**Kick-off: folding mini camera quadcopter**

Our client is a consumer brand that sells toys through shops and online. It wants a small camera drone that beginners carry in a jacket pocket, open and fly. We develop it and build it under contract, packed ready to fly, 50,000 a year.

**What it must do**
- Fold, with its rotors on, into 100 x 80 x 50 mm. Open, over the turning rotors, it stays within 220 x 220 mm. Folding takes no tools and leaves no loose pieces.
- Weigh 59 g ready to fly. It carries nothing but its own camera.
- Fly for 7 minutes on a charge. The rating is 3.7 V and 11 W in hover.
- Obey its 2.4 GHz transmitter at 40 m.
- Send live 720p video to a telephone. The user sets the view by hand, anywhere from 20° above the horizon to 80° below it, and it stays there in flight.
- Let the user change the battery by hand, one way round only. The battery charges outside the aircraft on the brand's existing lead, which has a keyed two-pole plug at 2.5 mm pitch.

**What it must stand**
- Rotor speeds up to 12,000 rpm.
- Falls from 1 m onto a hard floor, and rotors that strike furniture or fingers.
- Rooms and calm, dry weather outdoors, 0 to 40 °C, including damp summer air.
- The toy safety standards EN 71 and EN 62115. Users must not be able to reach the bare cell.

**Who makes it**
We have a tool room, moulding, machining, presses, electronics assembly and the usual joining methods. Regular suppliers cover castings, extrusions, wire and turned parts, rubber, sintered parts, cut sheet, motors, cells and fasteners.

Please come back with a layout, the drive sizing and a verdict on every target above.

The designer's answer:

**Four arms in a pocket**

The folded size governs the layout. I want large rotors, because slow air costs least power, yet four arms must lie against a hull that holds a battery. I settle on 78 mm rotors with centres 98 mm apart lengthwise and 121 mm across. Open, that makes 176 x 199 mm over the discs.

Each arm turns on an upright hinge at x ±20.5, y ±16.5 and swings 120°, the front pair rearward and the rear pair forward. Folded, they pass each other along the flanks. At one height, the second arm would have to lie outside the first. That adds a 9.2 mm beam on each side and takes the width over the folded blades from 70 to 88 mm, which is too much. So I put them on two levels, with the front motor axes 28.9 mm above the floor and the rear ones at 9.2 mm. The front pods then need legs, while the tail stands on two short feet. The rear arms must fold first, because the front legs swing through the place where they stand open.

The folded rear rotor lies under the head, whose underside is at 24.6 mm. An upright 16 mm motor, about 3 mm of gears and an 8.1 mm hub would need 27 mm. I therefore lay the motor in the arm and turn the drive through a right angle in the pod. The rear hub then ends at 23.8 mm, 0.8 mm under the head.

**Lift and drive**

The mass budget is 16.5 g for the hull, 4 g for boards, 24 g for four arms, 4 g for rotors, 1.6 g for the camera and 15.5 g for the battery. That is 66 g, 7 g over target, and I size the drive for it. I estimate 100 g of lift at 10,500 rpm, so hover takes 10,500 x √(66/100) = 8,500 rpm and about 1.4 mN m per rotor.

A 7 x 16 mm coreless motor runs at 46,000 rpm unloaded on 3.7 V, which gives 0.77 mN m per ampere. Driving the rotor directly, it would take 1.4/0.77 = 1.8 A and turn 1.8² x 0.8 Ω = 2.6 W into heat in a motor of under 3 g. With 3:1 gearing it takes about 0.75 A and loses 0.45 W. At full lift the rotor needs 1.4 x (10.5/8.5)² = 2.1 mN m. The geared drive gives 2.0 at 1.1 A and 2.8 at 1.5 A.

The pinion has 9 teeth of module 0.3 and the crown gear 27. Peak tooth force is 2.8/4.35 = 0.64 N on a 0.8 mm face. The pinion is PA6 and the crown gear acetal, a pair that runs quietly with grease. The pinion's 0.95 mm bore is pressed onto the 1 mm motor shaft. Whether a bore at its upper limit of 0.975 mm still carries the motor's 1.5 x 0.77 = 1.2 mN m, once the nylon is damp, warm and relaxed, is to be tested.

The rotor shaft is headed from stainless wire. Its collar locates the crown gear and rests on the lower of two oil-filled bronze bushes, whose middles are 6.6 mm apart. The arm housing holds both the motor cradles and the upper bush, so one moulding limits how deep the teeth can mesh. The cover below it takes the lower bush, which leaves the spindle 0.15 mm of end play.

The blades hang on pins in the hub and fly out as the rotor spins up. Each weighs about 0.24 g with its centre of mass 22 mm out, so at 12,000 rpm it pulls 0.00024 x 0.022 x 1,257² = 8 N. The 2.2 mm pins run on into the hub's base. Even at one end alone, the pull makes only 8/3.8 = 2.1 MPa of shear. Bending governs there: 8 x 2.45/0.84 = 23 MPa in the cap's 0.9 mm plate, where damp PA6 yields at about 40 MPa at room temperature. Blades are PP, which bends when it strikes something; hubs are PA6, which is stiffer.

**Arms that stay open, until they are hit**

In flight the rotor's reaction, at most 2.8 mN m, pushes the arm toward its folded place. A shoulder only stops it from opening further, so a sprung acetal finger has to hold it. The finger drops into one notch when open and another when folded. I estimate 25 to 40 mN m to release it when new, and just over 18 once the acetal has relaxed. A screwed lock would be firmer but would need a tool and send every knock into the root. Here, a push in the folding direction of 25/52 = 0.5 N or a little more at the rotor frees the arm instead.

Motor leads run past the hinge. Folding winds 3.0 mm x 2.09 rad = 6.3 mm of lead onto the hinge's hub, so I leave a loop in the hull.

**Hull, battery and camera**

Two ABS shells form the hull, with 0.95 mm walls to save mass. Four posts on the top shell pass through the arm roots into bosses of the lower shell. A screw in each ties hinge and hull together, and two more close the nose. The flight board hangs under the roof. The battery slides in beneath it from the tail.

The cell is 450 mAh. In hover it feeds the motors with 4 x 0.75 A and the electronics with 0.4 A, 3.4 A in all, so 7 minutes takes 3.4 x 7/60 = 0.40 Ah. Peak current is 4 x 1.5 A plus 0.4 A for electronics, 6.4 A, close under the 7 A trip of its protection board. A trip would stop all rotors in flight, so the supplier must state its lowest value, and the motors' limit must come down if that is too near. Tray and lid are welded ultrasonically, since screws would let users at the cell. Chamfers on the pack's upper edges match the hatch, so it enters one way up, and plug and socket are keyed as well. A tongue under the pack catches behind the tail's sill. Pulling its tab lifts the barb and draws the pack out.

The camera pod turns in two split cheeks under the nose, with a rubber ring on each trunnion. Its weight makes less than 1.6 g x 9.8 x 7.7 mm = 0.12 mN m, against about 5 mN m of friction. The Wi-Fi board lies behind it in the belly, with slots in floor and chin.

Seven keyed sockets sit under the flight board: two poles for motors, three for lamps, four for video. No plug fits another kind's socket. The four motor plugs are alike, and the assembler takes the nearest socket. A quarter-wave wire aerial runs over the board.

**Making and putting together**

At 50,000 a year, with bosses, bearing seats and thin walls to form, the plastic parts are injection moulded. I draft the walls and let everything open straight, except the battery tray, which needs one slide for the gap over its tongue. One housing design in two hands serves all four arms, and the front covers are the rear ones with a leg. The camera's black face is die-cut film.

Arms, camera, belly and battery are built first. The top shell lies upside down in a nest and takes button, lamps, arms and board. The plugs go in, the lower hull closes over them, and six screws go in from below. Rotors follow, each hand in its place, then the battery. To open an arm, the hull comes apart first, then two screws free the arm's cover. One screw frees a pair of blades.

**Against the brief**

- Folded size: met, 89 x 70 x 44 mm with the blades laid back, against 100 x 80 x 50 mm. No tools or loose pieces.
- Open size: met, 176 x 199 mm within 220 x 220 mm.
- Mass: missed, 66 g against 59 g. Hull and arm mouldings must lose 7 g. The hull's walls are already as thin as ABS fills, so where the mass can come off has to be worked out, and may cost strength in a fall.
- Flight time: to be tested. My estimate leaves only 0.05 Ah in the cell after 7 minutes. At 0 °C the cell gives less, and how much at 3.4 A has to be worked out from its maker's curves.
- 11 W in hover: missed on my estimate, 3.4 x 3.7 = 12.6 W. At 59 g it would be (4 x 0.75 x 59/66 + 0.4) x 3.7 = 11.4 W, so the blades need a more efficient section too, found on a thrust stand.
- Control range of 40 m: to be tested.
- Camera view: met, 24° up to 90° down between stops, where 20° and 80° are asked. Its hold in flight is to be tested as the rings wear.
- Live video: to be tested. The board has no heat sink and runs hot when the rotors aren't blowing. Its supply needs a thermal switch that cuts it off before the belly can burn a hand; the switching temperature is to be found by test.
- Battery change and keying: met; upside down, the pack's square edges strike the 2.4 mm chamfers in the hatch's corners. The catch's pull of about 4 N is an estimate.
- Charging lead: poles and pitch match; the fit of its key is to be tested.
- 12,000 rpm: not shown yet. The hub cap at 40 °C and the blades' PP eyes, 0.8 mm thick at the flat, are to be worked out; then rotors are to be spun.
- Falls, blade strikes, damp and 0 to 40 °C: to be tested, with aged detents.
- EN 71 and EN 62115: missed, since a stalled motor or the hot video board could burn a child; the rest is to be tested. The cell is sealed in. A stalled motor would draw over 4.5 A, and only firmware, not yet written, limits it and stops the rotors at a jam. Each motor needs a cut-out that opens without firmware, on heat as well as current: set above the 1.5 A peak, current alone would miss a stall at under a third of full throttle. Its trip current, delay and temperature are to be worked out.

**Too heavy, and too hot at a stall**

The model that follows has none of these four changes yet. All hold up its release: two guard a child against burns, and the other two are owed to the brief.

design.py (build123d, millimetres) builds the pieces and their assembly, and ends with product, the parts list, where each made piece names the folder of its shop programs. Its other words: bodies: what moves as one, the first standing still; joins: how the copies of a body hold; joints: a tree, each at 0 in the pose drawn; flexible: thin and springy; stops: copies that meet at the end of a range; couples: gears, screws, belts and cables; cables: drawn only; order: each copy with the way it comes from, and how far; show: about six seconds of the product at work; bends: pressed aside as the other moves; limbs: a latch, tab or flap that bends as part of its piece; yearly: how many are made in a year; spec: the ratings, loads, sizes and flows of such a product; drives: what moves each axis; balances: it walks, flies, swims or balances; tolerances: datums, sizes and fits that matter, by piece. Part 1 of 3:

FILE: design.py
"""Folding mini camera quadcopter. The nose points to -x, the left flank to -y."""
import functools
import math

from build123d import *


DRAFT = 1  # degrees, on moulded walls; ribs and bores take less
WALL = 0.95  # walls of hull and battery tray, as light as ABS fills
THIN = 1.0  # walls of the gear pods
BEAM_WALL = 1.05  # walls of the arm housings
STOUT = 1.1  # walls of belly, arm covers, camera pod and battery lid
ROOF = 0.95
INSIDE_R, RIB_R = 0.5, 0.3  # inside corners between walls; roots of ribs and bosses

# Tapping screws 1.4 x 5 and 1.2 x 4, for one driver
SCREW_D, SCREW_L, HEAD_D, HEAD_H = 1.4, 5, 2.7, 1.15
PILOT_D, CLEAR_D, SINK_D = 1.1, 1.6, 2.9
SMALL_D, SMALL_L, SMALL_HEAD_D, SMALL_HEAD_H = 1.2, 4, 2.3, 1.0
SMALL_PILOT_D, SMALL_CLEAR_D, SMALL_SINK_D = 0.9, 1.4, 2.45
PILOT_DEEP, SMALL_PILOT_DEEP = SCREW_L + 0.6, SMALL_L + 0.6  # from the screw's seat
BOSS_D, SINK_BOSS_D = 3.1, 4.8
PIN_D, PIN_PLAY, PIN_L = 1.0, 0.1, 2.0  # moulded dowels, which only locate

# Axes
HINGE_X, HINGE_Y = 20.5, 16.5
FRONT_Z, REAR_Z = 28.9, 9.2  # motor axes
SWEEP, FOLD = 30, 120  # open arm from the cross axis; from open to folded
ARM_L, CRANK = 52.4, 2.7  # rotor axis from the hinge: along the arm, and across it
CAMERA_X, CAMERA_Z, CAMERA_UP = -37.4, 12.3, 24

# Arm: origin on the hinge at the height of the motor axis, x along the arm
ARM_W, ARM_H, ARM_FLAT, ARM_SEAM = 9.2, 9.4, 4.0, -1.0
ROOT_R, ROOT_H, ROOT_KINK, SHOULDER = 4.1, 5.6, 8.3, 3.25
HUMP_X, HUMP_RAMP = 13, 1.2
POD_R, POD_TOP, POD_BOTTOM, POD_BEVEL = 6.4, 5.2, -5.8, 1.3
TOWER_D, TOWER_TOP, TOWER_BORE = 5.4, 6.1, 3.7
NOTCH_ANGLE, NOTCH_Z, SPUR_W, SPUR_R, SPUR_TOP = 62, 1.3, 1.8, 5.9, 3.6
NUB_D, NUB_Z = 3.8, -6.6
LUG_D, UPPER_LUG_D, LUG_PIN_L = 2.9, 2.4, 1.3
SIDE_LUG_X, SIDE_LUG_Y, SIDE_LUG_TOP, SIDE_LUG_BOTTOM = 45.6, 5.0, 2.5, -4.5
TIP_LUG_D, TIP_LUG_R, TIP_LUG_TOP, TIP_LUG_BOTTOM = 4.5, 7.2, 1.7, -4.5
POD_SCREW_SEAT = -2.4  # the head lies sunk in the tip lug
VENTS, VENT_X, VENT_PITCH, VENT_W, VENT_Y, VENT_Z = 3, 30, 4.2, 1.0, 2.2, 2.3
SCOOP_X0, SCOOP_X1, SCOOP_Y, SCOOP_Z = 42, 45.2, 2.7, 3.4  # blind step in each upper chamfer, between vents and pod
LEG_TOP = (-1.8, 5.3, 7.0)  # from and to along the arm, about the rotor axis; width
LEG_FOOT = (-0.6, 3.9, 5.2)
POST_D, PIVOT_BOSS_D, PIVOT_HUB_D, PIVOT_PLAY = 2.9, 4.9, 5.2, 0.2
PIVOT_SEAT, PIVOT_MEET, PIVOT_BOSS_TOP = -2.9, -1.8, -1.2  # screw seat; the post's seat in the boss
ARM_SCREW_X, ARM_SCREW_SEAT = 23.4, -2.1
DETENT_R, DETENT_DEEP, DETENT_PRELOAD, DETENT_FLANK = 0.8, 0.5, 0.35, 40  # a round nose in a V notch, at 9 N/mm: 25 to 40 mN m, over 18 once relaxed
WAY_W, WAY_END = 1.1, 275  # the motor leads' way past the pivot's hub; its groove ends at this angle

# Rotor drive: coreless motor 7 x 16 lying in the arm, pinion and crown gear
MOTOR_D, MOTOR_L, MOTOR_SHAFT_D, MOTOR_SHAFT_L, MOTOR_X = 7, 16, 1.0, 5, 44.3
CRADLE_PLAY, PAD_TIGHT = 0.03, 0.08  # the motor is bonded into the housing's cradles, which set the mesh; the cover's pads spring against it
MODULE, PINION_TEETH, CROWN_TEETH, SHIFT, PRESSURE, BACKLASH = 0.3, 9, 27, 0.25, 20, 0.12
PINION_X, PINION_L, PINION_BORE = 45.8, 3.4, 0.95  # the bore still grips the motor's shaft when the nylon is damp and warm
CROWN_IN, CROWN_OUT, CROWN_WEB, CROWN_HUB_D = 3.95, 4.75, 0.9, 3.3
CROWN_BOTTOM, CROWN_TOP, CROWN_PAD_D = -3.15, 0.85, 5.4  # the pad under the web takes the gate, whose scar runs clear there
SHAFT_D, JOURNAL_D, SHAFT_END_D, SHAFT_BOTTOM, SHAFT_TOP = 1.5, 1.46, 1.3, -5.3, 8.9
THRUST_D, THRUST_H = 2.3, 0.45  # the shaft's collar: the crown gear's shoulder, and the lower thrust face
BUSH_D, BUSH_BORE, BUSH_L, BUSH_CHAMFER, BUSH_TIGHT = 3, 1.5, 2, 0.15, 0.03  # oil-filled sintered bush 1.5 x 3 x 2
END_PLAY, OIL_FILM = 0.15, 0.02  # the spindle is drawn down on its lower bush, where weight and tooth force put it
CROWN_DROP = END_PLAY - 0.05  # the teeth mesh at their true depth just under the top of the end play
CROWN_TIGHT, HUB_TIGHT = 0.08, 0.09  # over the crests of the shaft's knurls, which are drawn smooth

# Rotor: heights over the motor axis
HUB_Z, HUB_PLATE_Z, EYE_Z, HUB_MEET, HUB_SEAT, HUB_TOP = 6.5, 8.5, 10.5, 12.9, 13.6, 14.6
HUB_L, HUB_W, HUB_PLATE, CAP_PLATE, STEM_D, COLUMN_D, COLLAR_D = 15, 6.2, 1.2, 0.9, 3.6, 4.1, 3.5
PIVOT_R, BLADE_PIN_D, EYE_D, EYE_FLAT, EYE_BORE, EYE_H, BLADE_PLAY = 4.5, 2.2, 4.5, 2, 2.4, 2.4, 0.1
# Blade outline about its pivot (x, y, corner radius), leading edge at +y
BLADE_PLAN = [(0, -1.6), (3.4, -1.9, 3), (12, -7.6, 4), (34.3, -4.5, 0.8), (34.6, 2.9, 3), (12, 3.8, 30), (6.5, 3.2, 6), (3, 1.9, 3), (0, 1.6)]
# Blade sections: x, height over the eye's underside, pitch, camber, thickness; the edges are blunt enough to fill
BLADE_ROWS = [(-1, 1.2, 8, 0.002, 1.5), (3.5, 1.3, 14, 0.008, 1.25), (8, 1.0, 20, 0.018, 1.0), (12.5, 0.6, 19, 0.02, 0.9),
              (17, 0.3, 18.5, 0.02, 0.85), (21.5, 0, 18, 0.02, 0.85), (26, -0.3, 16.5, 0.02, 0.85), (30.5, -0.6, 14.5, 0.02, 0.85), (35, -0.85, 12, 0.02, 0.85)]

# Hull. Outlines are right halves, nose first: (x, y, corner radius)
FLANK, TAIL_X, TAIL_R = 13.2, 35.1, 4.5
SEAM_Z, SKIRT_Z, RIM_Z = FRONT_Z, 24.3, REAR_Z + ROOT_H / 2 + 0.1
SKIRT_X0, SKIRT_X1 = -11.4, 9.7
WING_Z, HEAD_Z, KEEL_Z = FRONT_Z + ROOT_H / 2 + 0.1, FRONT_Z - 4.3, REAR_Z - 4.3
FLOOR = 1.1  # under the arms
WINDOW_IN, WINDOW_OUT = 16.5, 23.3  # the opening behind each arm root, from the middle
NOSE = [(-47.2, 7, 25), (-45, 19.2, 4.5)]
HEAD_PLAN = [*NOSE, (-15, 20.4, 1.2), (-11.6, 12.6), (-11.6, 11)]
POCKET_FOOT, POCKET_LIP = (-27.4, FLANK), (-31.25, 19.75)  # the wall ahead of the open front arm
POCKET_PLAN = [(-WINDOW_OUT, 11), (-WINDOW_OUT, FLANK), POCKET_FOOT, (-42.8, 39.4), (-11.7, 39.4), (-11.7, 12.95), (-WINDOW_IN, 12.95), (-WINDOW_IN, 11)]
NOSE_PLAN = [*NOSE, (*POCKET_LIP, 1.8)]
WING_ROOM = [(-WINDOW_OUT, 13.5, 0.4), (-26.9, 13.5, 1), (-29.9, 18.7, 0.7), (-15.7, 19.3, 1), (-12.9, 13.2, 0.7), (-WINDOW_IN, 13.2, 0.4), (-WINDOW_IN, 11), (-WINDOW_OUT, 11)]
HULL_PLAN = [(-WINDOW_IN, FLANK), (TAIL_X, FLANK)]
KNUCKLE_PLAN = [(12.2, 12.7), (17.6, 21, 2), (25.6, 21, 2), (30, 12.7)]
KNUCKLE_TOP, KNUCKLE_BLEND = 17.3, 0.8
RECESS_X, RECESS_Z, RECESS_Y = 21.2, 23.5, 11.8  # takes the folded front pod
# Roof sections: x, height in the middle, fall at the wing's edge
ROOF_ROWS = [(-49, 32.3, 1.9), (-40, 34.0, 2.1), (-31, 35.05, 2.3), (-20, 35.55, 2.7), (-8, 35.7, 2.8), (2, 35.55, 2.8), (13, 34.9, 2.8), (25, 33.5, 2.8), (37, 31.9, 2.8)]
CREST_Y, CREST_FALL, WING_Y, ROOF_EDGE = 9.5, 0.15, 20.4, 0.7
GROOVE_W, GROOVE_DEEP = 0.4, 0.2
GROOVES = [[(-40, 0), (-40, 10), (-35, 21)], [(-8.2, 0), (-8.2, CREST_Y), (-11.4, 12.6)], [(28.4, 0), (28.4, 13)]]
TUB_Y, TUB_Z, TUB_STEP_X = 11.9, 12.4, 12.2
TUB_NOSE = [(-28, 5.5, 1.5), (-21, 10.8, 1.5), (-18.4, TUB_Y, 1.5)]
TUB_SLOPE = [(6.6, TUB_Z), (11.7, 7.5)]  # the seam behind the belly
FOOT_X0, FOOT_X1, FOOT_Y, FOOT_W = 18.6, 28, 10.2, 2.2
NOSE_SCREW = (-34.2, 16.4)  # outboard of the camera's bracket, where a driver reaches it
LAMP_X, LAMP_Y, LAMP_D, LAMP_FLANGE_D, LAMP_EYE_D = -40.7, 13.6, 3.0, 3.8, 4.2  # 3 mm (T-1) LED
BROW_Y, BROW_DEEP, BROW_LINE = 10.8, 0.45, [(-47, 31.4), (-42, 30.2)]  # angular recess over each lamp; its upper edge (x, z)
BUTTON_X, BUTTON_D, BUTTON_TOP, BUTTON_SEAT, BUTTON_TRAVEL = -18, 6.8, 35.75, 34.15, 0.25
BUTTON_LIP, BUTTON_PLAY = 0.7, 0.3  # the button's flange stands clear of the roof, so that no tolerance holds the switch down
SPRING_X, SPRING_Y, SPRING_BAR, SPRING_H = 31.1, 11.9, 3.8, 2.3  # detent springs
FINGER_ROOT, FINGER_TIP = 2.2, 1.2  # tapered for even strain, 1.1 % at most
SPRING_PEG_Y, SPRING_PEG_D, SPRING_PEG_TIGHT, KEEPER_Y = 7, 1.6, 0.08, 11
STOP_PLAN = [(27, 12.9), (28.2, 15), (28.7, 15), (29.8, 12.9)]  # buttress behind the rear arm's stop

# Belly and camera
BELLY_Y, BELLY_Z, CHIN_Z, BELLY_END = 11.7, 3.2, 4.8, 11.6
BRACKET_Y, BRACKET_TOP, BRACKET_BOTTOM, BRACKET_END, BAR_X = 11.4, 15.6, 9.3, -21.7, -30.2
CHEEK_D, CHEEK_IN, CHEEK_OUT, CHEEK_BOSS_D, CHEEK_BOSS_OUT = 8.2, 8.3, 11.9, 4.2, 12.5
TRUNNION_D, TRUNNION_OUT, RING_Y, RING_CORD, RING_SEAT_D = 3.0, 10.7, 9.9, 1.0, 4.65  # O-ring 3 x 1
CAP_SCREW, CAP_SEAT = (-27.6, 8.9), 11.5
BELLY_SCREWS, BELLY_SEAT, BELLY_MEET = [(-20.4, -6.2), (6, 0)], 6.8, 7.9
BELLY_VENTS, BELLY_VENT_L, BELLY_EDGE = (-13.2, -0.6), 3.6, 0.6
CHIN_VENTS, CHIN_VENT_W, CHIN_VENT_L = (-25.4, -23, -20.6), 1.2, 6
FLEX_W = 6.4  # way for the camera's flat cable
LENS_FRONT, LENS_BACK, CAMERA_W, CAMERA_H = 7.7, 5.2, 16.2, 12.4
FACE_W, FACE_H, FACE_T, LENS_Y, LENS_D = 13.8, 10, 0.5, 2, 4
CAMERA_PINS = [(4.5, -6.4), (-2.9, -6.4)]
SENSOR, SENSOR_Z, SENSOR_T = 8, 2.4, 2.4  # camera module
VIDEO_X, VIDEO_L, VIDEO_W = -6.9, 20, 19
TAPE, TAPE_T = 14, 1

# Battery and flight board
CASE_X, CASE_Y, CASE_Z, CASE_SEAM, CASE_TOP = -12, 10.4, TUB_Z + WALL + 0.1, 24, 27.8
PLATE_T, PLATE_Y, PLATE_TOP = 1.2, 11.4, 28.7
LEAD_IN, LEAD_IN_L, TAPER_L = 0.9, 1.6, 4  # the pack's nose is drawn in all round
KEY_CHAMFER = 2.4  # on the pack's upper edges and in the hatch's upper corners: it enters one way up only
RIDGE_W, RIDGE_H = 0.44, 0.3  # energy director on the lid's rim
RAIL_Y = 6.1  # rails under and over the pack
LATCH_X, LATCH_W, LATCH_Z, LATCH_T, LATCH_GAP = 20.5, 10, CASE_Z - 2.8, 1.25, 1.4  # tongue under the pack's floor; thickness and gap at its root
LATCH_DEEP, LATCH_FLANK, LATCH_RAMP = 0.9, 60, 25  # its barb: depth, holding flank, lead-in
TAB_X, TAB_Z, SILL_X = 34.45, 2.4, 33.2  # the tongue's finger tab; the sill that the barb catches behind
CELL_L, CELL_W, CELL_T, CELL_X, CELL_TAPE_X = 43.5, 17, 8, 12.8, 12
CONTACT_Z, CONTACT_PITCH, CONTACT_D, SOCKET_L, SOCKET_W, SOCKET_H = 25.3, 2.5, 0.8, 5.5, 5.8, 2.6
PLUG_X, PLUG_L, PLUG_HOLE_D, PLUG_KEY = -13.8, 3, 1.0, 0.8
BOARD_X0, BOARD_X1, BOARD_W, BOARD_R, BOARD_Z, BOARD_T = -35, 13, 21.4, 1.5, 29.6, 0.8
BOARD_SCREWS, BOARD_HOLE_D = [(-26.5, 0), (9.5, 1.5)], 1.7
BOARD_PEGS, PEG_D, PEG_HOLE_D = [(-32.8, 3), (10.8, -3)], 1.2, 1.4
SWITCH_L, SWITCH_W, SWITCH_BODY, SWITCH_H = 4.2, 3.2, 1.7, 2.5
BARO_X, BARO_Y, BARO_H, BARO_FOAM, BARO_FOAM_T, BARO_FOAM_TOP = -17.5, -7, 0.95, 5, 4, 34.6
WIRE_D, LEAD_HOLE_D, RISER_X = 0.8, 0.8, 15.1  # leads over their sleeves; where the rear motors' leads rise
RISER_MOUTH, RISER_BACK, RISER_Z = 1.4, 1.8, 12.6  # dovetail channel that keeps those leads from the battery
SLEEVE_WALL, SLEEVE_L, SLEEVE_Y, SLEEVE_Z = 0.75, 4, CRANK + 2.55, 0.55  # round a motor's leads, squeezed between the arm's wall and its screw boss
# Keyed sockets under the flight board. Each kind of lead has its own number of poles, so that no plug fits another kind's socket; plus and minus are the outer poles.
# Poles, width, length behind and ahead of the middle, height:
MOTOR_SOCKET = (2, 4.5, 2.1, 2.6, 1.2)  # Molex Pico-EZmate Slim
LAMP_SOCKET, VIDEO_SOCKET = (3, 5.4, 2, 2.3, 1.4), (4, 6.6, 2, 2.3, 1.4)  # JST ACH
HEADER_PITCH, HEADER_Y, LAMP_HEADER_Y, HEADER_FLOOR = 1.2, 7.4, 7, 0.15
LEAD_PLUG_BACK, LEAD_PLUG_FRONT, LEAD_PLUG_SIDE, LEAD_PLUG_TIGHT = 1.2, 2.9, 1.0, 0.04
# Their places: x, y and the way along x that the mouth faces
MOTOR_HEADERS = [(x, side * HEADER_Y, 1) for x in (-23.6, 9.8) for side in (-1, 1)]
LAMP_HEADERS, VIDEO_HEADER, AERIAL_PAD = [(-31.6, side * LAMP_HEADER_Y, -1) for side in (-1, 1)], (-19.2, 0, -1), (7.2, -4.1)


def tan(degrees):
    return math.tan(math.radians(degrees))


def polar(r, degrees, about=(0, 0)):
    return about[0] + r * math.cos(math.radians(degrees)), about[1] + r * math.sin(math.radians(degrees))


def flipped(points):
    return [(p[0], -p[1], *p[2:]) for p in points]


def both(half):
    """A whole outline from its right half."""
    return [*half, *flipped(half)[::-1]]


def pair(points):
    """An outline or a list of places, and its mirror image."""
    return points, flipped(points)


def rect(x0, x1, y0, y1, r=0):
    return [(x0, y0, r), (x1, y0, r), (x1, y1, r), (x0, y1, r)]


def plan(points, z=0, inset=0):
    """Sketch of an outline with rounded corners at height z, drawn in by inset."""
    if sum(a[0] * b[1] - b[0] * a[1] for a, b in zip(points, points[1:] + points[:1])) < 0:
        points = points[::-1]
    corners = []
    for before, here, after in zip(points[-1:] + points[:-1], points, points[1:] + points[:1]):
        p = Vector(here[0], here[1], z)
        u, v = (p - Vector(before[0], before[1], z)).normalized(), (Vector(after[0], after[1], z) - p).normalized()
        inward = Vector(-u.Y - v.Y, u.X + v.X) / (1 + u.dot(v))
        p += inward * inset
        side = math.copysign(1, u.cross(v).Z)
        if len(here) > 2 and here[2]:
            r = max(here[2] - side * inset, 0.2)
            reach, centre = r * abs(u.cross(v).Z) / (1 + u.dot(v)), p + inward * (side * r)
            corners.append((p - u * reach, centre + (p - centre).normalized() * r, p + v * reach))
        else:
            corners.append((p,))
    edges = []
    for a, b in zip(corners, corners[1:] + corners[:1]):
        if len(a) == 3:
            edges.append(Edge.make_three_point_arc(*a))
        edges.append(Edge.make_line(a[-1], b[0]))
    return Face(Wire(edges))


def drafted(points, z0, z1, inset=0, draft=DRAFT, parting=None):
    """The two sketches of a drafted block, which has the outline's size at the parting (z0 if none is named)."""
    parting = z0 if parting is None else parting
    return [plan(points, z, inset + abs(z - parting) * tan(draft)) for z in (z0, z1)]


def block(points, z0, z1, inset=0, draft=DRAFT, parting=None, mode=Mode.ADD):
    """Feature: a drafted block. A negative draft widens it from z0, for ribs and pockets sized at their tip."""
    loft(drafted(points, z0, z1, inset, draft, parting), ruled=True, mode=mode)


def across(points, half=60, mode=Mode.ADD, inset=0):
    """Feature: a side profile (x, z) taken across the piece."""
    extrude(Plane.XZ.offset(-half) * plan(points, 0, inset), 2 * half, dir=(0, -1, 0), mode=mode)


def along(points, x0, x1, mode=Mode.ADD):
    """Feature: an end profile (z, y) taken along the piece."""
    extrude(Plane((x0, 0, 0), (0, 0, 1), (-1, 0, 0)) * plan(points), x1 - x0, dir=(1, 0, 0), mode=mode)


def post(places, d, tip, root, draft=DRAFT, mode=Mode.ADD):
    """Feature: round posts or drafted holes, d across at the tip and wider toward the root."""
    radii = (d / 2, d / 2 + abs(root - tip) * tan(draft))
    with Locations(*[(x, y, (tip + root) / 2) for x, y in places]):
        Cone(*(radii if tip < root else radii[::-1]), abs(root - tip), mode=mode)


def pin(places, d, z0, z1, mode=Mode.ADD):
    """Feature: straight pins."""
    with Locations(*[(x, y, (z0 + z1) / 2) for x, y in places]):
        Cylinder(d / 2, abs(z1 - z0), mode=mode)


def bore(places, d, z0, z1):
    """Feature: straight holes."""
    pin(places, d, z0, z1, Mode.SUBTRACT)


def pilots(places, d, seat, deep):
    """Feature: blind, drafted holes for tapping screws that come from below, d across at half their depth."""
    post(places, d - deep * tan(0.7), seat + deep, seat, 0.7, Mode.SUBTRACT)


def barrel(plane, d, start, end, mode=Mode.ADD):
    """Feature: a cylinder along a plane's normal."""
    extrude(plane.offset(start) * Face(Wire.make_circle(d / 2)), end - start, dir=plane.z_dir, mode=mode)


def blend(r=RIB_R, where=lambda edge: True):
    """Feature: rounds the corners in which the last feature meets the piece."""
    fillet(edges(Select.NEW).filter_by(where), r)


def level(z):
    """The edges that lie at height z."""
    return edges().filter_by(lambda e: all(abs(e.position_at(t).Z - z) < 0.01 for t in (0, 0.5, 1)))


def upright(edge):
    return edge.bounding_box().size.Z > 5


def turned(points, at=(0, 0), mode=Mode.ADD):
    """Feature: a profile (r, z) revolved about an upright axis."""
    revolve(Plane((*at, 0), (1, 0, 0), (0, -1, 0)) * plan(points), Axis((*at, 0), (0, 0, 1)), mode=mode)


def dowels(places, z, d=PIN_D, length=PIN_L, side=1):
    """Feature: dowels with a lead-in, standing on (1) or hanging from (-1) height z"""
    r = d / 2
    for at in places:
        turned([(radius, z + side * up) for radius, up in ((0, -0.2), (r, -0.2), (r, length - 0.3), (r - 0.15, length), (0, length))], at)


def sockets(places, z0, z1, d):
    """Feature: six-sided sockets, d across the flats, which a peg crushes along six lines"""
    for at in places:
        block([polar(d / math.sqrt(3), 60 * k, at) for k in range(6)], z0, z1, draft=0, mode=Mode.SUBTRACT)


def mirrored(part):
    with BuildPart() as other:
        add(part)
        mirror(about=Plane.XZ, mode=Mode.REPLACE)
    return other.part


# ---------------------------------------------------------------- hull

FRONT_HINGES = [(-HINGE_X, HINGE_Y), (-HINGE_X, -HINGE_Y)]
REAR_HINGES = [(HINGE_X, HINGE_Y), (HINGE_X, -HINGE_Y)]
HINGES = [(FRONT_HINGES, FRONT_Z), (REAR_HINGES, REAR_Z)]
SPRING_SEATS = [(-SPRING_X, HEAD_Z + FLOOR), (SPRING_X, KEEL_Z + FLOOR)]
NOSE_SCREWS, NOSE_SEAT, NOSE_MEET = both([NOSE_SCREW]), HEAD_Z + 1.3, HEAD_Z + 2.4
LAMP_PLANES = [Plane((0, side * LAMP_Y, SEAM_Z), (0, 1, 0), (1, 0, 0)) for side in (-1, 1)]
LAMP_SEAT = rect(-49, LAMP_X - 1.05, LAMP_Y - 3.1, 22)
LAMP_BACK = rect(LAMP_X + 0.05, LAMP_X + 1, LAMP_Y - 2.4, LAMP_Y + 2.4, 0.3)
SKIRT = [(SKIRT_X0, 0), (SKIRT_X0, SKIRT_Z), (SKIRT_X1 - 0.3, SKIRT_Z, 1.5), (SKIRT_X1 + 0.3, RIM_Z - 0.5), (SKIRT_X1 + 0.3, 0)]
HATCH_TOP = CASE_TOP + 0.2
HATCH = both([(RIM_Z - 1, CASE_Y + 1.05), (CASE_TOP - KEY_CHAMFER + 0.1, CASE_Y + 0.2), (HATCH_TOP, CASE_Y - KEY_CHAMFER + 0.1)])  # (z, y) of the battery's opening


@functools.cache
def roof(down=0):
    """All that lies under the roof, lowered by down: a cambered crest between two falling shoulders."""
    sections = []
    for x, top, fall in ROOF_ROWS:
        at = lambda y, drop: (x, y, top - down - drop)
        shoulder = lambda y: CREST_FALL + (fall - CREST_FALL) * (0.45 * (t := (y - CREST_Y) / (WING_Y - CREST_Y)) + 0.55 * t * t)
        edges = [Edge.make_three_point_arc(at(-CREST_Y, CREST_FALL), at(0, 0), at(CREST_Y, CREST_FALL)),
                 Edge.make_three_point_arc(at(CREST_Y, CREST_FALL), at(16, shoulder(16)), at(22, shoulder(22))),
                 Edge.make_line(at(22, shoulder(22)), (x, 22, 5)), Edge.make_line((x, 22, 5), (x, -22, 5)), Edge.make_line((x, -22, 5), at(-22, shoulder(22))),
                 Edge.make_three_point_arc(at(-22, shoulder(22)), at(-16, shoulder(16)), at(-CREST_Y, CREST_FALL))]
        sections.append(Face(Wire(edges)))
    with BuildPart() as under:
        loft(sections)
    return under.part


def pockets(z, mode):
    """Feature: the slots in which the front arms swing, from the seam to height z."""
    for outline in pair(POCKET_PLAN):
        block(outline, SEAM_Z, z, draft=0.6, mode=mode)


def tail_shape(body, inset):
    """Feature: the rounded tail and the recess in each rear flank."""
    fillet(body.edges().filter_by(lambda e: e.bounding_box().min.X > TAIL_X - 2 and e.bounding_box().min.Z > PLATE_TOP), TAIL_R - inset)
    for outline in pair([(RECESS_X - 0.7, 14.2), (RECESS_X + 0.9, RECESS_Y), (45, RECESS_Y), (45, 16), (RECESS_X - 0.7, 16)]):
        block(outline, RECESS_Z - inset, 40, -inset, -DRAFT, mode=Mode.SUBTRACT)


def eaves(body):
    """The edges in which the roof meets the walls."""
    upper = [face.edges() for face in body.faces() if face.normal_at().Z > 0.3 and face.center().Z > SEAM_Z]
    return ShapeList(edge for rim in upper for edge in rim if sum(edge in other for other in upper) == 1)


@functools.cache
def top_skin():
    with BuildPart() as skin:
        block(both(HULL_PLAN), RIM_Z, 38)
        block(both(HEAD_PLAN), SEAM_Z, 38)
        add(roof(), mode=Mode.INTERSECT)
        tail_shape(skin, 0)
        fillet(eaves(skin).filter_by(lambda e: abs(e.center().Y) > 1 and e.center().X < TAIL_X - 0.5), ROOF_EDGE)
        fillet(skin.edges().filter_by(lambda e: e.center().X > TAIL_X - 0.5 and abs(e.center().Y) > 12.5 and e.length > 8), 1)
        for outline in pair(KNUCKLE_PLAN):
            block(outline, RIM_Z, KNUCKLE_TOP, draft=3)
        pockets(WING_Z, Mode.SUBTRACT)
        outboard = lambda e: abs(e.center().Y) > FLANK + 1
        fillet(skin.edges().filter_by_position(Axis.Z, KNUCKLE_TOP - 0.01, KNUCKLE_TOP + 0.01).filter_by(outboard), 1.2)
        on_flank = lambda e: abs(abs((c := e.position_at(0.5)).Y) - FLANK + (c.Z - RIM_Z) * tan(DRAFT)) < 0.01 and RIM_Z + 1 < c.Z < KNUCKLE_TOP + 0.1 and KNUCKLE_PLAN[0][0] < c.X < KNUCKLE_PLAN[-1][0]
        fillet(skin.edges().filter_by(on_flank), KNUCKLE_BLEND)
    return skin.part


@functools.cache
def top_hollow(wall=WALL, ceiling=ROOF):
    """What lies inside the top shell's walls and roof, open downward"""
    lean = (SEAM_Z - RIM_Z) * tan(DRAFT)  # of the flanks, from their rim to the head's seam
    with BuildPart() as hollow:
        block(both([*NOSE_PLAN, (POCKET_FOOT[0], FLANK - lean, 0.3), (TAIL_X - lean, FLANK - lean)]), RIM_Z, 38, wall - lean)
        for outline in pair(WING_ROOM):
            block(outline, SEAM_Z, 38, wall - WALL, 0)
        add(roof(ceiling), mode=Mode.INTERSECT)
        tail_shape(hollow, wall)
    return hollow.part


@functools.cache
def knuckle_rooms():
    """The room in the knuckle over each rear arm"""
    with BuildPart() as rooms:
        for outline in pair([(13.6, 12.6), *[(x, y, 2.2) for x, y, _ in KNUCKLE_PLAN[1:3]], (28.8, 15, 2.2), (28.8, 10), (13.6, 10)]):
            block(outline, RIM_Z, KNUCKLE_TOP - 1.1, 1.3, 3)
        fillet(rooms.edges().group_by(Axis.Z)[-1].filter_by(lambda e: abs(e.center().Y) > FLANK - WALL), INSIDE_R)
    return rooms.part


def lamp_seats(reach):
    """Feature: two ribs round each lamp's flange, cut from a shell's room"""
    for outline in (*pair(LAMP_SEAT), *pair(LAMP_BACK)):
        block(outline, SEAM_Z, reach, draft=-0.5, mode=Mode.SUBTRACT)
        blend(where=lambda e: abs(e.center().Z - SEAM_Z) > 0.5)


def lamp_holes(mode=Mode.SUBTRACT):
    """Feature: half of each lamp's eye, bore and lead slot."""
    for plane in LAMP_PLANES:
        barrel(plane, LAMP_EYE_D, -70, LAMP_X - 3.3, mode)
        barrel(plane, LAMP_D + 0.1, -50, LAMP_X - 0.9, mode)
        barrel(plane, LAMP_FLANGE_D + 0.2, LAMP_X - 1.05, LAMP_X + 0.05, mode)
        extrude(plane.offset(LAMP_X) * plan(rect(-1.6, 1.6, -0.4, 0.4)), 1.5, dir=(1, 0, 0), mode=mode)


def brows():
    """The recess over each lamp, open at the seam."""
    with BuildPart() as recess:
        for outline in pair(rect(-50, BROW_LINE[1][0] + 0.2, BROW_Y, 24)):
            block(outline, SEAM_Z, 33, draft=12)
        across([*BROW_LINE, (-38, BROW_LINE[1][1]), (-38, 34), (-52, 34), (-52, BROW_LINE[0][1])], mode=Mode.SUBTRACT)
        block(both(HEAD_PLAN), SEAM_Z, 34, BROW_DEEP, -DRAFT, mode=Mode.SUBTRACT)
    return recess.part


def under_skirt(mode):
    """Feature: all that lies under the top shell's rim ahead of the rear arms, and the battery's opening."""
    across([(-70, 0), (-70, SEAM_Z), (SKIRT_X0 - 0.05, SEAM_Z), (SKIRT_X0 + 0.2, SKIRT_Z), *SKIRT[2:]], mode=mode)
    along(HATCH, SPRING_X + 1.7, 70, mode)
    across([(TAIL_X - 1.8, HATCH_TOP - 0.4), (TAIL_X + 0.2, HATCH_TOP + 0.6), (70, HATCH_TOP + 0.6), (70, HATCH_TOP - 0.4)], CASE_Y - KEY_CHAMFER, mode)  # lead-in


def make_top_shell():
    with BuildPart() as room:
        add(top_hollow())
        fillet(room.edges().filter_by(lambda e: e.center().X > RECESS_X - 2 and abs(e.center().Y) > RECESS_Y and RIM_Z + 1 < e.center().Z < SEAM_Z), INSIDE_R + 0.1)
        fillet(eaves(room).filter_by(lambda e: e.center().X < TAIL_X - WALL - 0.5), INSIDE_R)
        add(knuckle_rooms())
        lamp_seats(38)
        post(FRONT_HINGES, 5.8, WING_Z, 38, mode=Mode.SUBTRACT)  # thrust faces of the arms
        post(REAR_HINGES, 3.7, RIM_Z, KNUCKLE_TOP, mode=Mode.SUBTRACT)
        blend(where=lambda e: e.center().Z > RIM_Z + 1)
        for outline in pair(rect(HINGE_X - 0.45, HINGE_X + 0.45, HINGE_Y, 21)):
            block(outline, RIM_Z, KNUCKLE_TOP, draft=-0.6, mode=Mode.SUBTRACT)
        post([(BUTTON_X, 0)], BUTTON_D + 2.1, BUTTON_SEAT + BUTTON_PLAY, 38, mode=Mode.SUBTRACT)
        for places, d in ((BOARD_SCREWS, BOSS_D), (BOARD_PEGS, 2.2)):
            post(places, d, BOARD_Z + BOARD_T, 38, mode=Mode.SUBTRACT)
            blend()
        post(NOSE_SCREWS, BOSS_D + 0.4, SEAM_Z, 38, mode=Mode.SUBTRACT)
        for outline in pair(rect(NOSE_SCREW[0] - 1.2, NOSE_SCREW[0] + 1.2, NOSE_SCREW[1], 21)):  # tied to the wall
            block(outline, SEAM_Z, 38, draft=-0.6, mode=Mode.SUBTRACT)
        for outline in pair(rect(-SPRING_X - 1, -SPRING_X + 1, KEEPER_Y - 0.1, KEEPER_Y + WALL + 0.1)):  # roots of the springs' keepers
            block(outline, SEAM_Z, 38, draft=-0.6, mode=Mode.SUBTRACT)
            blend()
        for outline in pair(rect(SPRING_X - 1, SPRING_X + 1, CASE_Y + 0.35, FLANK)):
            block(outline, RIM_Z, 38, draft=-0.6, mode=Mode.SUBTRACT)
            blend(where=lambda e: upright(e) and e.center().Z < RECESS_Z)
        face = CASE_Y + 0.25
        for way in (-1, 1):  # a dovetail holds the rear motors' leads; its ramped ribs guide the battery's flanks
            rib = [(RISER_MOUTH / 2, face), (RISER_MOUTH / 2 + 0.5, face), (RISER_BACK / 2 + WALL, face + 0.4), (RISER_BACK / 2 + WALL, FLANK), (RISER_BACK / 2, FLANK), (RISER_BACK / 2, face + 0.5)]
            for outline in pair([(RISER_X + way * x, y) for x, y in rib]):
                block(outline, RISER_Z, 38, draft=-0.55, mode=Mode.SUBTRACT)
                blend(where=upright)
        for outline in pair(rect(BOARD_X1 + 1, TAIL_X, RAIL_Y - WALL / 2, RAIL_Y + WALL / 2)):  # rails over the battery
            block(outline, HATCH_TOP, 38, draft=-0.6, mode=Mode.SUBTRACT)
            blend(where=lambda e: e.center().Z > HATCH_TOP + 0.1)
    with BuildPart() as grooves:
        for line in GROOVES:
            whole = [*flipped(line)[:0:-1], *line[1:]]
            block([*whole, *[(x + GROOVE_W, y) for x, y in whole[::-1]]], 29, 38, draft=0)
        add(roof(GROOVE_DEEP), mode=Mode.SUBTRACT)
    with BuildPart() as shell:
        add(top_skin())
        add(grooves.part, mode=Mode.SUBTRACT)
        add(room.part, mode=Mode.SUBTRACT)
        under_skirt(Mode.SUBTRACT)
        add(brows(), mode=Mode.SUBTRACT)
        lamp_holes()
        bore([(BUTTON_X, 0)], BUTTON_D + 0.4, 30, 38)
        for places, z in HINGES:  # arm posts
            post(places, POST_D - 0.12, z + PIVOT_MEET, z + 3.5, 0.9)
            chamfer(shell.edges(Select.LAST).filter_by(GeomType.CIRCLE).group_by(Axis.Z)[0], 0.25)
            pilots(places, PILOT_D, z + PIVOT_SEAT, PILOT_DEEP)
        post(NOSE_SCREWS, BOSS_D, NOSE_MEET, SEAM_Z)
        pilots(NOSE_SCREWS, PILOT_D, NOSE_SEAT, PILOT_DEEP)
        pilots(BOARD_SCREWS, SMALL_PILOT_D, BOARD_Z, SMALL_PILOT_DEEP)
        pin(BOARD_PEGS, PEG_D, BOARD_Z, BOARD_Z + 1)
        for (x, z), root in zip(SPRING_SEATS, (SEAM_Z, RIM_Z)):  # posts keep the detent springs on their pegs
            for outline in pair(rect(x - 0.9, x + 0.9, KEEPER_Y, KEEPER_Y + WALL)):
                block(outline, z + SPRING_H + 0.15, root + 0.5, draft=-0.6)
    return shell.part


TUB_TOP = HEAD_Z + FLOOR
CHIN = [(-48.2, SEAM_Z), (-43.2, HEAD_Z - 1), (-55, HEAD_Z - 1)]  # the nose falls back under its seam
STEP = [(TUB_STEP_X + (RIM_Z - z) * tan(3), z) for z in (TUB_TOP, 0)]  # where the middle of the lower shell ends and its tail begins
REAR_TUB_PLAN = both([(TUB_STEP_X - 1, FLANK), (TAIL_X, FLANK, 1)])
VIDEO_LEAD_HOLE, DECK_WINDOW = (-21.5, 4), rect(-24.5, -14, -3, 6, 2.5)  # the window passes the video lead's plug and the belly's warm air
DECK_Z, PLATE_Z, NOTCH_Y = TUB_Z + WALL, KEEL_Z + FLOOR, LATCH_W / 2 + 0.6  # the battery's deck; the floor of the tail; half the notch for its tongue


def under_deck(inset):
    """Feature: all that lies under the deck and under its slope behind the belly."""
    across([(-40, 0), (-40, TUB_Z), *[(*corner, INSIDE_R) for corner in TUB_SLOPE], (TUB_SLOPE[1][0] + 0.2, 0)], mode=Mode.SUBTRACT, inset=-inset)


@functools.cache
def lower_skin():
    with BuildPart() as tail:
        block(REAR_TUB_PLAN, RIM_Z, PLATE_Z, 0.03, -0.6)
        block(REAR_TUB_PLAN, PLATE_Z, KEEL_Z, 0.03 - (RIM_Z - PLATE_Z) * tan(0.6))
        for outline in pair(KNUCKLE_PLAN):
            block(outline, PLATE_Z, KEEL_Z)
        across([*STEP, (0, 0), (0, TUB_TOP)], mode=Mode.SUBTRACT)
    with BuildPart() as slots:
        pockets(TUB_TOP, Mode.ADD)
        fillet(level(TUB_TOP).filter_by(lambda e: e.center().X < SKIRT_X0 - 1 and 12 < abs(e.center().Y) < 30), RIB_R)
    with BuildPart() as skin:
        block(both([*TUB_NOSE, (TUB_STEP_X + 2, TUB_Y)]), TUB_TOP, KEEL_Z)
        under_deck(0)
        across([*STEP, (20, 0), (20, TUB_TOP)], mode=Mode.SUBTRACT)
        add(tail.part)
        block(both(HEAD_PLAN), SEAM_Z, HEAD_Z)
        blend(INSIDE_R, lambda e: abs(e.center().Z - HEAD_Z) < 0.01)
        across(CHIN, mode=Mode.SUBTRACT)
        add(slots.part, mode=Mode.SUBTRACT)
    return skin.part


@functools.cache
def lower_room():
    """The room in the lower shell, open upward, with the windows behind the arm roots"""
    with BuildPart() as nose:
        block(both([*NOSE_PLAN, (*POCKET_FOOT, 0.3), (-HINGE_X - 1, FLANK), (-HINGE_X + 1, TUB_Y + WALL), (-5, TUB_Y + WALL)]), SEAM_Z, TUB_TOP, WALL)
        across(CHIN, mode=Mode.SUBTRACT, inset=-WALL)
        fillet(level(TUB_TOP).sort_by(Axis.X)[0], 3 * INSIDE_R)
        fillet(nose.edges().filter_by(lambda e: e.bounding_box().max.Z < SEAM_Z - 0.1 and e.center().X < SKIRT_X0), INSIDE_R)
    with BuildPart() as tail:
        flank, back, sill = FLANK - WALL - 0.05, TAIL_X - WALL - 0.05, NOTCH_Y + WALL + 0.2
        block(both([(TUB_STEP_X + WALL + 0.35, flank, INSIDE_R), (back, flank, INSIDE_R), (back, sill, INSIDE_R), (SILL_X, sill, RIB_R)]), PLATE_Z, RIM_Z, draft=-0.6)
        fillet(level(PLATE_Z), RIB_R)
    with BuildPart() as room:
        block(both([*[(x, y, r + INSIDE_R) for x, y, r in TUB_NOSE], (HINGE_X, TUB_Y)]), TUB_TOP, PLATE_Z, WALL)
        under_deck(WALL)
        fillet(level(PLATE_Z).sort_by(Axis.X)[0], INSIDE_R + 0.2)
        fillet(room.edges().filter_by(lambda e: e.bounding_box().max.Z < DECK_Z + 0.01 and abs(e.center().Y) > 1), INSIDE_R)
        add([nose.part, tail.part])
        block(rect(-11.9, -5, -14, 14), SEAM_Z, TUB_TOP, draft=0.6)
        across([(WINDOW_IN - 0.2, RIM_Z), (WINDOW_IN + 0.15, PLATE_Z), (WINDOW_OUT - 0.15, PLATE_Z), (WINDOW_OUT + 0.2, RIM_Z)], 14)
    return room.part


def lower_sinks(mode):
    """Feature: the counterbores under the lower shell."""
    for places, z in HINGES:
        post(places, SINK_D, z + PIVOT_SEAT, z - 4.4, mode=mode)
    post(NOSE_SCREWS, SINK_D, NOSE_SEAT, HEAD_Z - 0.1, mode=mode)


def battery_bay():
    """Feature: the sill's lips, its notch and recess for the battery's tongue and tab, and two rails between sill and deck"""
    block(rect(TAIL_X - WALL + 0.02, TAIL_X - 0.03, -CASE_Y + 0.2, CASE_Y - 0.2), RIM_Z, DECK_Z)
    across([(TAIL_X - 0.8, DECK_Z + 0.05), (TAIL_X + 0.2, DECK_Z - 0.45), (TAIL_X + 0.2, DECK_Z + 0.05)], mode=Mode.SUBTRACT)
    for end in (KEEL_Z - 1, DECK_Z + 1):
        block(rect(SILL_X + WALL + 0.1, TAIL_X + 1, -NOTCH_Y, NOTCH_Y), PLATE_Z, end, draft=-0.6, mode=Mode.SUBTRACT)
    block(rect(SILL_X - 1, TAIL_X + 1, -NOTCH_Y - 0.1, NOTCH_Y + 0.1), LATCH_Z - 0.1, DECK_Z + 1, draft=-0.6, mode=Mode.SUBTRACT)
    end = SPRING_X - SPRING_BAR / 2 - 0.8
    with BuildPart() as rails:
        for outline in pair(rect(TUB_SLOPE[0][0] + 2, end, RAIL_Y - WALL / 2, RAIL_Y + WALL / 2, 0.4)):
            block(outline, DECK_Z, PLATE_Z - 0.5, draft=-0.6)
        under_deck(WALL / 2)
        across([(end - 2.5, DECK_Z + 0.1), (end + 0.5, DECK_Z - 1), (end + 0.5, DECK_Z + 0.1)], mode=Mode.SUBTRACT)
    add(rails.part)
    blend()

def make_lower_shell():
    with BuildPart() as room:
        add(lower_room())
        lamp_seats(HEAD_Z)
    with BuildPart() as shell:
        add(lower_skin())
        add(room.part, mode=Mode.SUBTRACT)
        battery_bay()
        for side in (-1, 1):  # rear feet
            loft([plan(rect(x0, x1, side * FOOT_Y - w / 2, side * FOOT_Y + w / 2, 0.6), z)
                  for x0, x1, w, z in ((FOOT_X0, FOOT_X1, FOOT_W, KEEL_Z + 0.1), (FOOT_X0 + 3.6, FOOT_X1 - 0.8, FOOT_W - 0.5, 0))], ruled=True)
            blend()
        lamp_holes()
        for places, z in HINGES:  # thrust faces and pivot bosses
            pin(places, PIVOT_BOSS_D + 1.6, z - 3.5, z - ROOT_H / 2 - 0.1)
            pin(places, PIVOT_BOSS_D, z - 3.5, z + PIVOT_BOSS_TOP)
            chamfer(shell.edges(Select.LAST).filter_by(GeomType.CIRCLE).group_by(Axis.Z)[-1], 0.3)
            bore(places, POST_D + 0.1, z + PIVOT_MEET, z)
            bore(places, CLEAR_D, z - 5, z)
        post(NOSE_SCREWS, SINK_BOSS_D, NOSE_MEET, HEAD_Z + 0.5)
        bore(NOSE_SCREWS, CLEAR_D, HEAD_Z, SEAM_Z)
        lower_sinks(Mode.SUBTRACT)
        for x, z in SPRING_SEATS:
            dowels(both([(x, SPRING_PEG_Y)]), z, SPRING_PEG_D + SPRING_PEG_TIGHT, SPRING_H - 0.1)
        for outline in pair(STOP_PLAN):
            block(outline, KEEL_Z + FLOOR, RIM_Z, draft=0.6)
        for outline in pair([(CASE_X + TAPER_L + x, y) for x, y in ((0, CASE_Y + 0.12), (4, CASE_Y + 0.12), (8, TUB_Y - WALL + 0.2), (0, TUB_Y - WALL + 0.2))]):
            block(outline, CASE_SEAM, TUB_Z + WALL / 2, draft=-0.6)  # ramps lead the battery onto its plug
        post(BELLY_SCREWS, BOSS_D, BELLY_MEET, TUB_Z + 0.1)
        blend()
        pilots(BELLY_SCREWS, PILOT_D, BELLY_SEAT, PILOT_DEEP)
        block(DECK_WINDOW, TUB_Z - 1, TUB_Z + 2, draft=0, mode=Mode.SUBTRACT)
    return shell.part


def make_detent_spring():
    """Two fingers on a bar, drawn free: each nose is pressed back by its notch in an arm root. Origin: under the bar's middle"""
    tip, nose_y = HINGE_X - SPRING_X, HINGE_Y - ROOT_R + DETENT_DEEP - DETENT_R + DETENT_PRELOAD
    with BuildPart() as spring:
        block(both([(-SPRING_BAR / 2, SPRING_Y - FINGER_ROOT, 0.8), (tip - 1, SPRING_Y - FINGER_TIP), (tip - 1, SPRING_Y), (SPRING_BAR / 2, SPRING_Y, 0.8)]), 0, SPRING_H, draft=0)
        for at in both([(tip, nose_y)]):  # the lead-in lets the nose past the arm as the hull closes
            turned([(0, 0), (DETENT_R, 0), (DETENT_R, SPRING_H - 0.6), (DETENT_R - 0.5, SPRING_H), (0, SPRING_H)], at)
        for outline in pair(rect(tip - DETENT_R + 0.05, tip + DETENT_R - 0.05, SPRING_Y - 0.5, nose_y - 0.05)):
            block(outline, 0, SPRING_H - 0.6, draft=0)
        sockets(both([(0, SPRING_PEG_Y)]), 0, SPRING_H, SPRING_PEG_D)
    return spring.part


def make_button():
    with BuildPart() as button:
        foot, r = BOARD_Z + BOARD_T + SWITCH_H - BUTTON_SEAT, BUTTON_D / 2
        turned([(0, foot), (1.2, foot), (1.3, -0.9), (r + BUTTON_LIP, -0.9), (r + BUTTON_LIP, 0), (r, 0), (r, BUTTON_TOP - BUTTON_SEAT, 0.4), (0, BUTTON_TOP - BUTTON_SEAT)])
    return button.part


# ---------------------------------------------------------------- belly and camera

CHEEK_PLANE = Plane((CAMERA_X, 0, CAMERA_Z), (1, 0, 0), (0, 1, 0))
BELLY_NOSE = [(-28.2, 5.5, 1.5), (-21.2, 10.7, 1.5), (-18.6, BELLY_Y, 1.5)]
BELLY_PLAN = both([*BELLY_NOSE, (BELLY_END, BELLY_Y, 0.5)])
OVER_BELLY = [(-70, CAMERA_Z), *[(x - 0.1, z - 0.1) for x, z in TUB_SLOPE], (40, TUB_SLOPE[1][1] - 0.1), (40, 40), (-70, 40)]
CAP_SCREWS = both([CAP_SCREW])
BRACKET_FORK = [(BAR_X, CHEEK_IN, 0.4), (CAMERA_X, CHEEK_IN), (CAMERA_X, BRACKET_Y - 0.3), (BAR_X - 2.5, BRACKET_Y - 0.3), (BAR_X - 0.5, BRACKET_Y)]


def cheeks(side):
    """Feature: the upper (1) or lower (-1) halves of both round cheeks."""
    r, boss = CHEEK_D / 2, CHEEK_BOSS_D / 2
    for way in (-1, 1):
        profile = [(0, CHEEK_IN), (r, CHEEK_IN + 0.08), (r, CHEEK_OUT - 0.1, 0.5), (boss + 0.1, CHEEK_OUT), (boss, CHEEK_BOSS_OUT - 0.05, 0.3), (0, CHEEK_BOSS_OUT)]
        revolve(plan([(CAMERA_X - side * p[0], way * p[1], *p[2:]) for p in profile], CAMERA_Z), Axis(CHEEK_PLANE.origin, (0, 1, 0)), 180)


def bracket_ways(side, mode=Mode.SUBTRACT):
    """Feature: bearing and ring groove in each cheek, and the flat cable's way over (1) or under (-1) the seam"""
    barrel(CHEEK_PLANE, TRUNNION_D + 0.2, -TRUNNION_OUT - 0.5, TRUNNION_OUT + 0.5, mode)
    for y in (-RING_Y, RING_Y):
        barrel(CHEEK_PLANE, RING_SEAT_D, y - 0.6, y + 0.6, mode)
    block(rect(BAR_X - 1, -26, -FLEX_W / 2, FLEX_W / 2), CAMERA_Z, CAMERA_Z + side * 1.2, draft=3, mode=mode)


def under_chin(inset):
    """Feature: the belly's floor steps up under the camera's bracket."""
    across([(-40, 0), (-40, CHIN_Z), (-18.6, CHIN_Z), (-16.2, BELLY_Z), (-16.2, 0)], mode=Mode.SUBTRACT, inset=-inset)


def belly_room():
    """The room in the belly, open upward"""
    with BuildPart() as room:
        block([(x, y, 2) for x, y, _ in BELLY_PLAN], CAMERA_Z, BELLY_Z + STOUT, STOUT)
        under_chin(STOUT)
        fillet(room.edges().filter_by(Axis.Y).filter_by(lambda e: CHIN_VENTS[-1] < e.center().X < BELLY_VENTS[0]), 3 * INSIDE_R)
        fillet(room.edges().filter_by(lambda e: e.bounding_box().max.Z < CAMERA_Z - 1), STOUT / 2)
    return room.part


def belly_sinks(mode):
    """Feature: the counterbores under the belly"""
    post(BELLY_SCREWS, SINK_D + 0.1, BELLY_SEAT, BELLY_Z - 0.1, mode=mode)
    post(CAP_SCREWS, SMALL_SINK_D, CAP_SEAT, BRACKET_BOTTOM - 0.1, mode=mode)


def make_belly():
    with BuildPart() as room:
        add(belly_room())
        post(BELLY_SCREWS, SINK_BOSS_D + 0.1, BELLY_MEET, BELLY_Z, mode=Mode.SUBTRACT)
    with BuildPart() as belly:
        block(BELLY_PLAN, CAMERA_Z, BELLY_Z)
        under_chin(0)
        fillet(belly.edges().filter_by_position(Axis.Z, BELLY_Z - 0.01, BELLY_Z + 0.01).filter_by(lambda e: e.center().X > BELLY_VENTS[0]), BELLY_EDGE)
        block(both([*BRACKET_FORK, (-20, BRACKET_Y)]), CAMERA_Z, BRACKET_BOTTOM)
        cheeks(-1)
        add(room.part, mode=Mode.SUBTRACT)
        across(OVER_BELLY, mode=Mode.SUBTRACT)
        bracket_ways(-1)
        belly_sinks(Mode.SUBTRACT)
        bore(BELLY_SCREWS, CLEAR_D, BELLY_Z, CAMERA_Z)
        bore(CAP_SCREWS, SMALL_CLEAR_D, BELLY_Z, CAMERA_Z)
        for x in BELLY_VENTS:
            for outline in pair(rect(x - BELLY_VENT_L / 2, x + BELLY_VENT_L / 2, 8.6, 13)):
                block(outline, BELLY_Z - 0.1, BELLY_Z + STOUT + 0.1, draft=0, mode=Mode.SUBTRACT)
        for x in CHIN_VENTS:
            block(rect(x - CHIN_VENT_W / 2, x + CHIN_VENT_W / 2, -CHIN_VENT_L / 2, CHIN_VENT_L / 2), CHIN_Z - 0.1, CHIN_Z + STOUT + 0.1, draft=0, mode=Mode.SUBTRACT)
    return belly.part


def make_bracket_cap():
    with BuildPart() as cap:
        block(both([*BRACKET_FORK, (BRACKET_END, BRACKET_Y)]), CAMERA_Z, BRACKET_TOP)
        cheeks(1)
        block(both([*TUB_NOSE, (0, TUB_Y)]), CAMERA_Z, BRACKET_TOP, 0.08, -DRAFT, mode=Mode.SUBTRACT)
        bracket_ways(1)
        pilots(CAP_SCREWS, SMALL_PILOT_D, CAP_SEAT, SMALL_PILOT_DEEP)
    return cap.part


# The pod is drawn about its pivot, looking along +z, with +x up.
CAMERA_PLAN = rect(-CAMERA_H / 2, CAMERA_H / 2, -CAMERA_W / 2, CAMERA_W / 2, 1.3)


def pod_half(depth, inset):
    """Feature: the front (depth > 0) or rear half of the pod, or its room."""
    block(CAMERA_PLAN, 0, depth - math.copysign(inset, depth), inset)
    if depth < 0:
        r = LENS_BACK - 0.4
        across([(-CAMERA_H / 2, 1), (-CAMERA_H / 2 + 0.2, depth + 0.02, r), (1, depth - 0.1), (1, -12), (-12, -12), (-12, 1)], mode=Mode.SUBTRACT, inset=-inset)


def half_trunnions(side):
    for way in (-1, 1):
        profile = [(0, CAMERA_W / 2 - 0.5), (TRUNNION_D / 2, CAMERA_W / 2 - 0.5), (TRUNNION_D / 2, TRUNNION_OUT - 0.3), (TRUNNION_D / 2 - 0.3, TRUNNION_OUT), (0, TRUNNION_OUT)]
        revolve(plan([(-side * r, way * y) for r, y in profile]), Axis.Y, 180)


def make_camera_front():
    with BuildPart() as room:
        pod_half(LENS_FRONT - FACE_T, STOUT)
        post(CAMERA_PINS, LUG_D, 0, LENS_FRONT, mode=Mode.SUBTRACT)
        block(rect(-7, 7, LENS_Y - SENSOR / 2 - 0.1 - STOUT, LENS_Y - SENSOR / 2 - 0.1), SENSOR_Z, LENS_FRONT, draft=-DRAFT, mode=Mode.SUBTRACT)  # ribs round the module
        for x in (-1, 1):
            block(rect(x * (SENSOR / 2 + 0.1), x * 7, LENS_Y - STOUT / 2, LENS_Y + STOUT / 2), SENSOR_Z, LENS_FRONT, draft=-DRAFT, mode=Mode.SUBTRACT)
    with BuildPart() as front:
        pod_half(LENS_FRONT, 0)
        fillet(front.faces().sort_by(Axis.Z)[-1].edges(), 0.4)
        half_trunnions(1)
        block(rect(-7.15, -6, -2, 2), 0, 4.5, draft=0.6)  # stop rib, looking down
        add(room.part, mode=Mode.SUBTRACT)
        block(rect(-FACE_H / 2, FACE_H / 2, -FACE_W / 2, FACE_W / 2, 0.8), LENS_FRONT - FACE_T, LENS_FRONT + 1, -0.1, 0, mode=Mode.SUBTRACT)
        bore([(0, LENS_Y)], LENS_D, LENS_FRONT - 2, LENS_FRONT)
        bore(CAMERA_PINS, PIN_D + PIN_PLAY, 0, PIN_L + 0.3)
    return front.part


def make_camera_rear():
    with BuildPart() as room:
        pod_half(-LENS_BACK, STOUT)
        post(CAMERA_PINS, LUG_D, 0, -LENS_BACK, mode=Mode.SUBTRACT)
    with BuildPart() as rear:
        pod_half(-LENS_BACK, 0)
        half_trunnions(-1)
        block(rect(5.5, 7.3, -3, 3), 0, -LENS_BACK)  # stop rib, looking up
        add(room.part, mode=Mode.SUBTRACT)
        block(rect(-2.2, -1, -FLEX_W / 2, FLEX_W / 2), -2, -LENS_BACK - 1, draft=0, mode=Mode.SUBTRACT)
        dowels(CAMERA_PINS, 0)
    return rear.part


def make_camera_face():
    with BuildPart() as face:
        with BuildSketch():
            RectangleRounded(FACE_H, FACE_W, 0.8)
            with Locations((0, LENS_Y)):
                Circle(LENS_D / 2, mode=Mode.SUBTRACT)
        extrude(amount=FACE_T)
    return face.part


def make_camera_module():
    top = LENS_FRONT - FACE_T - STOUT - SENSOR_Z
    with BuildPart() as module:
        Box(SENSOR, SENSOR, SENSOR_T, align=(Align.CENTER, Align.CENTER, Align.MIN))
        pin([(0, 0)], 6.5, SENSOR_T, top)
        turned([(0, top), (1.9, top), (1.9, top + 1.3), (1.3, top + 1.3), (0.7, top + 0.9), (0, top + 1.05)])
    return module.part


def make_video_board():
    with BuildPart() as board:
        block(rect(-VIDEO_L / 2, VIDEO_L / 2, -VIDEO_W / 2, VIDEO_W / 2, 1), 0, 0.8, draft=0)
        for outline, height in ((rect(-3, 4, -7, 0), 1.7), (rect(2, 8, 2, 7), 1.7), (rect(5.5, 8.7, -6, -3.5), 1.6), (rect(-10, -7, -4, 4), 1.9)):
            block(outline, 0.8, height, draft=0)  # processor, radio, crystal, socket of the flat cable
    return board.part


def make_foam_tape():
    with BuildPart() as tape:
        with BuildSketch():
            RectangleRounded(TAPE, TAPE, 1)
        extrude(amount=TAPE_T)
    return tape.part


# ---------------------------------------------------------------- arm

ROTOR_AT = (ARM_L, CRANK)
SIDE_LUGS = [(SIDE_LUG_X, CRANK + side * SIDE_LUG_Y) for side in (-1, 1)]
TIP_LUG = [(ARM_L + TIP_LUG_R, CRANK)]
ARM_SCREW = [(ARM_SCREW_X, CRANK)]
INBOARD = 180 - SWEEP  # the way from the open arm's hinge to the middle of the hull
ROOT_TOP = ROOT_H / 2
THRUST_Z = CROWN_BOTTOM - THRUST_H
BUSH_ZS = (THRUST_Z - OIL_FILM - BUSH_L, CROWN_TOP + END_PLAY - OIL_FILM)
WAY_Y = (PIVOT_HUB_D + WAY_W) / 2


def root_angles(inset=0):
    """Where the root's round tail meets the stop shoulder, and where it runs into the flank."""
    kink = Vector(ROOT_KINK, CRANK - ARM_W / 2)
    return (INBOARD - math.degrees(math.acos((SHOULDER - inset) / (ROOT_R - inset))),
            math.degrees(math.atan2(kink.Y, kink.X) - math.acos(ROOT_R / kink.length)))


def beam_sketch(z):
    """Sketch of root and beam at height z."""
    inset = abs(z - ARM_SEAM) * tan(DRAFT)
    (start, end), half = root_angles(inset), ARM_W / 2 - inset
    shoulder = (tan(SWEEP) * (CRANK + half) - (SHOULDER - inset) / math.cos(math.radians(SWEEP)), CRANK + half)
    points = [polar(ROOT_R - inset, end), (ROOT_KINK - inset * 0.15, CRANK - half), (ARM_L, CRANK - half), (ARM_L, CRANK + half), shoulder, polar(ROOT_R - inset, start)]
    lines = [Edge.make_line((*a, z), (*b, z)) for a, b in zip(points, points[1:])]
    return Face(Wire([*lines, Edge.make_three_point_arc((*points[-1], z), (inset - ROOT_R, 0, z), (*points[0], z))]))


def hump(side, inset):
    """Feature: the chamfered back (1) or underside (-1) of the beam, which houses the motor."""
    z0 = side * (ROOT_TOP - 0.5 * inset)
    half, flat = ARM_W / 2 - inset - abs(z0 - ARM_SEAM) * tan(DRAFT), ARM_FLAT / 2 - 0.35 * inset
    loft([plan(rect(HUMP_X + 1.2 * inset, ARM_L - 2 * inset, CRANK - half, CRANK + half), z0),
          plan(rect(HUMP_X + HUMP_RAMP + 1.2 * inset, ARM_L - 2 * inset, CRANK - flat, CRANK + flat), side * (ARM_H / 2 - (STOUT if inset else 0)))], ruled=True)


def pod(side, inset):
    """Feature: the upper (1) or lower (-1) half of the drum round the gears."""
    end = (POD_TOP if side > 0 else POD_BOTTOM) - side * inset
    r, bevel = POD_R - inset, POD_BEVEL - 0.55 * inset
    waist = r - abs(end - ARM_SEAM) * tan(DRAFT)
    turned([(0, ARM_SEAM), (r, ARM_SEAM), (waist, end - side * bevel, 1.2), (waist - bevel, end, 1.2), (0, end)], ROTOR_AT)


def pod_notch(inset):
    """Feature: the outboard sector of the pod is cut down round the tower."""
    sector = [ROTOR_AT, polar(12, -NOTCH_ANGLE, ROTOR_AT), polar(24, 0, ROTOR_AT), polar(12, NOTCH_ANGLE, ROTOR_AT)]
    block(sector, NOTCH_Z - inset, 8, -inset, -2, mode=Mode.SUBTRACT)
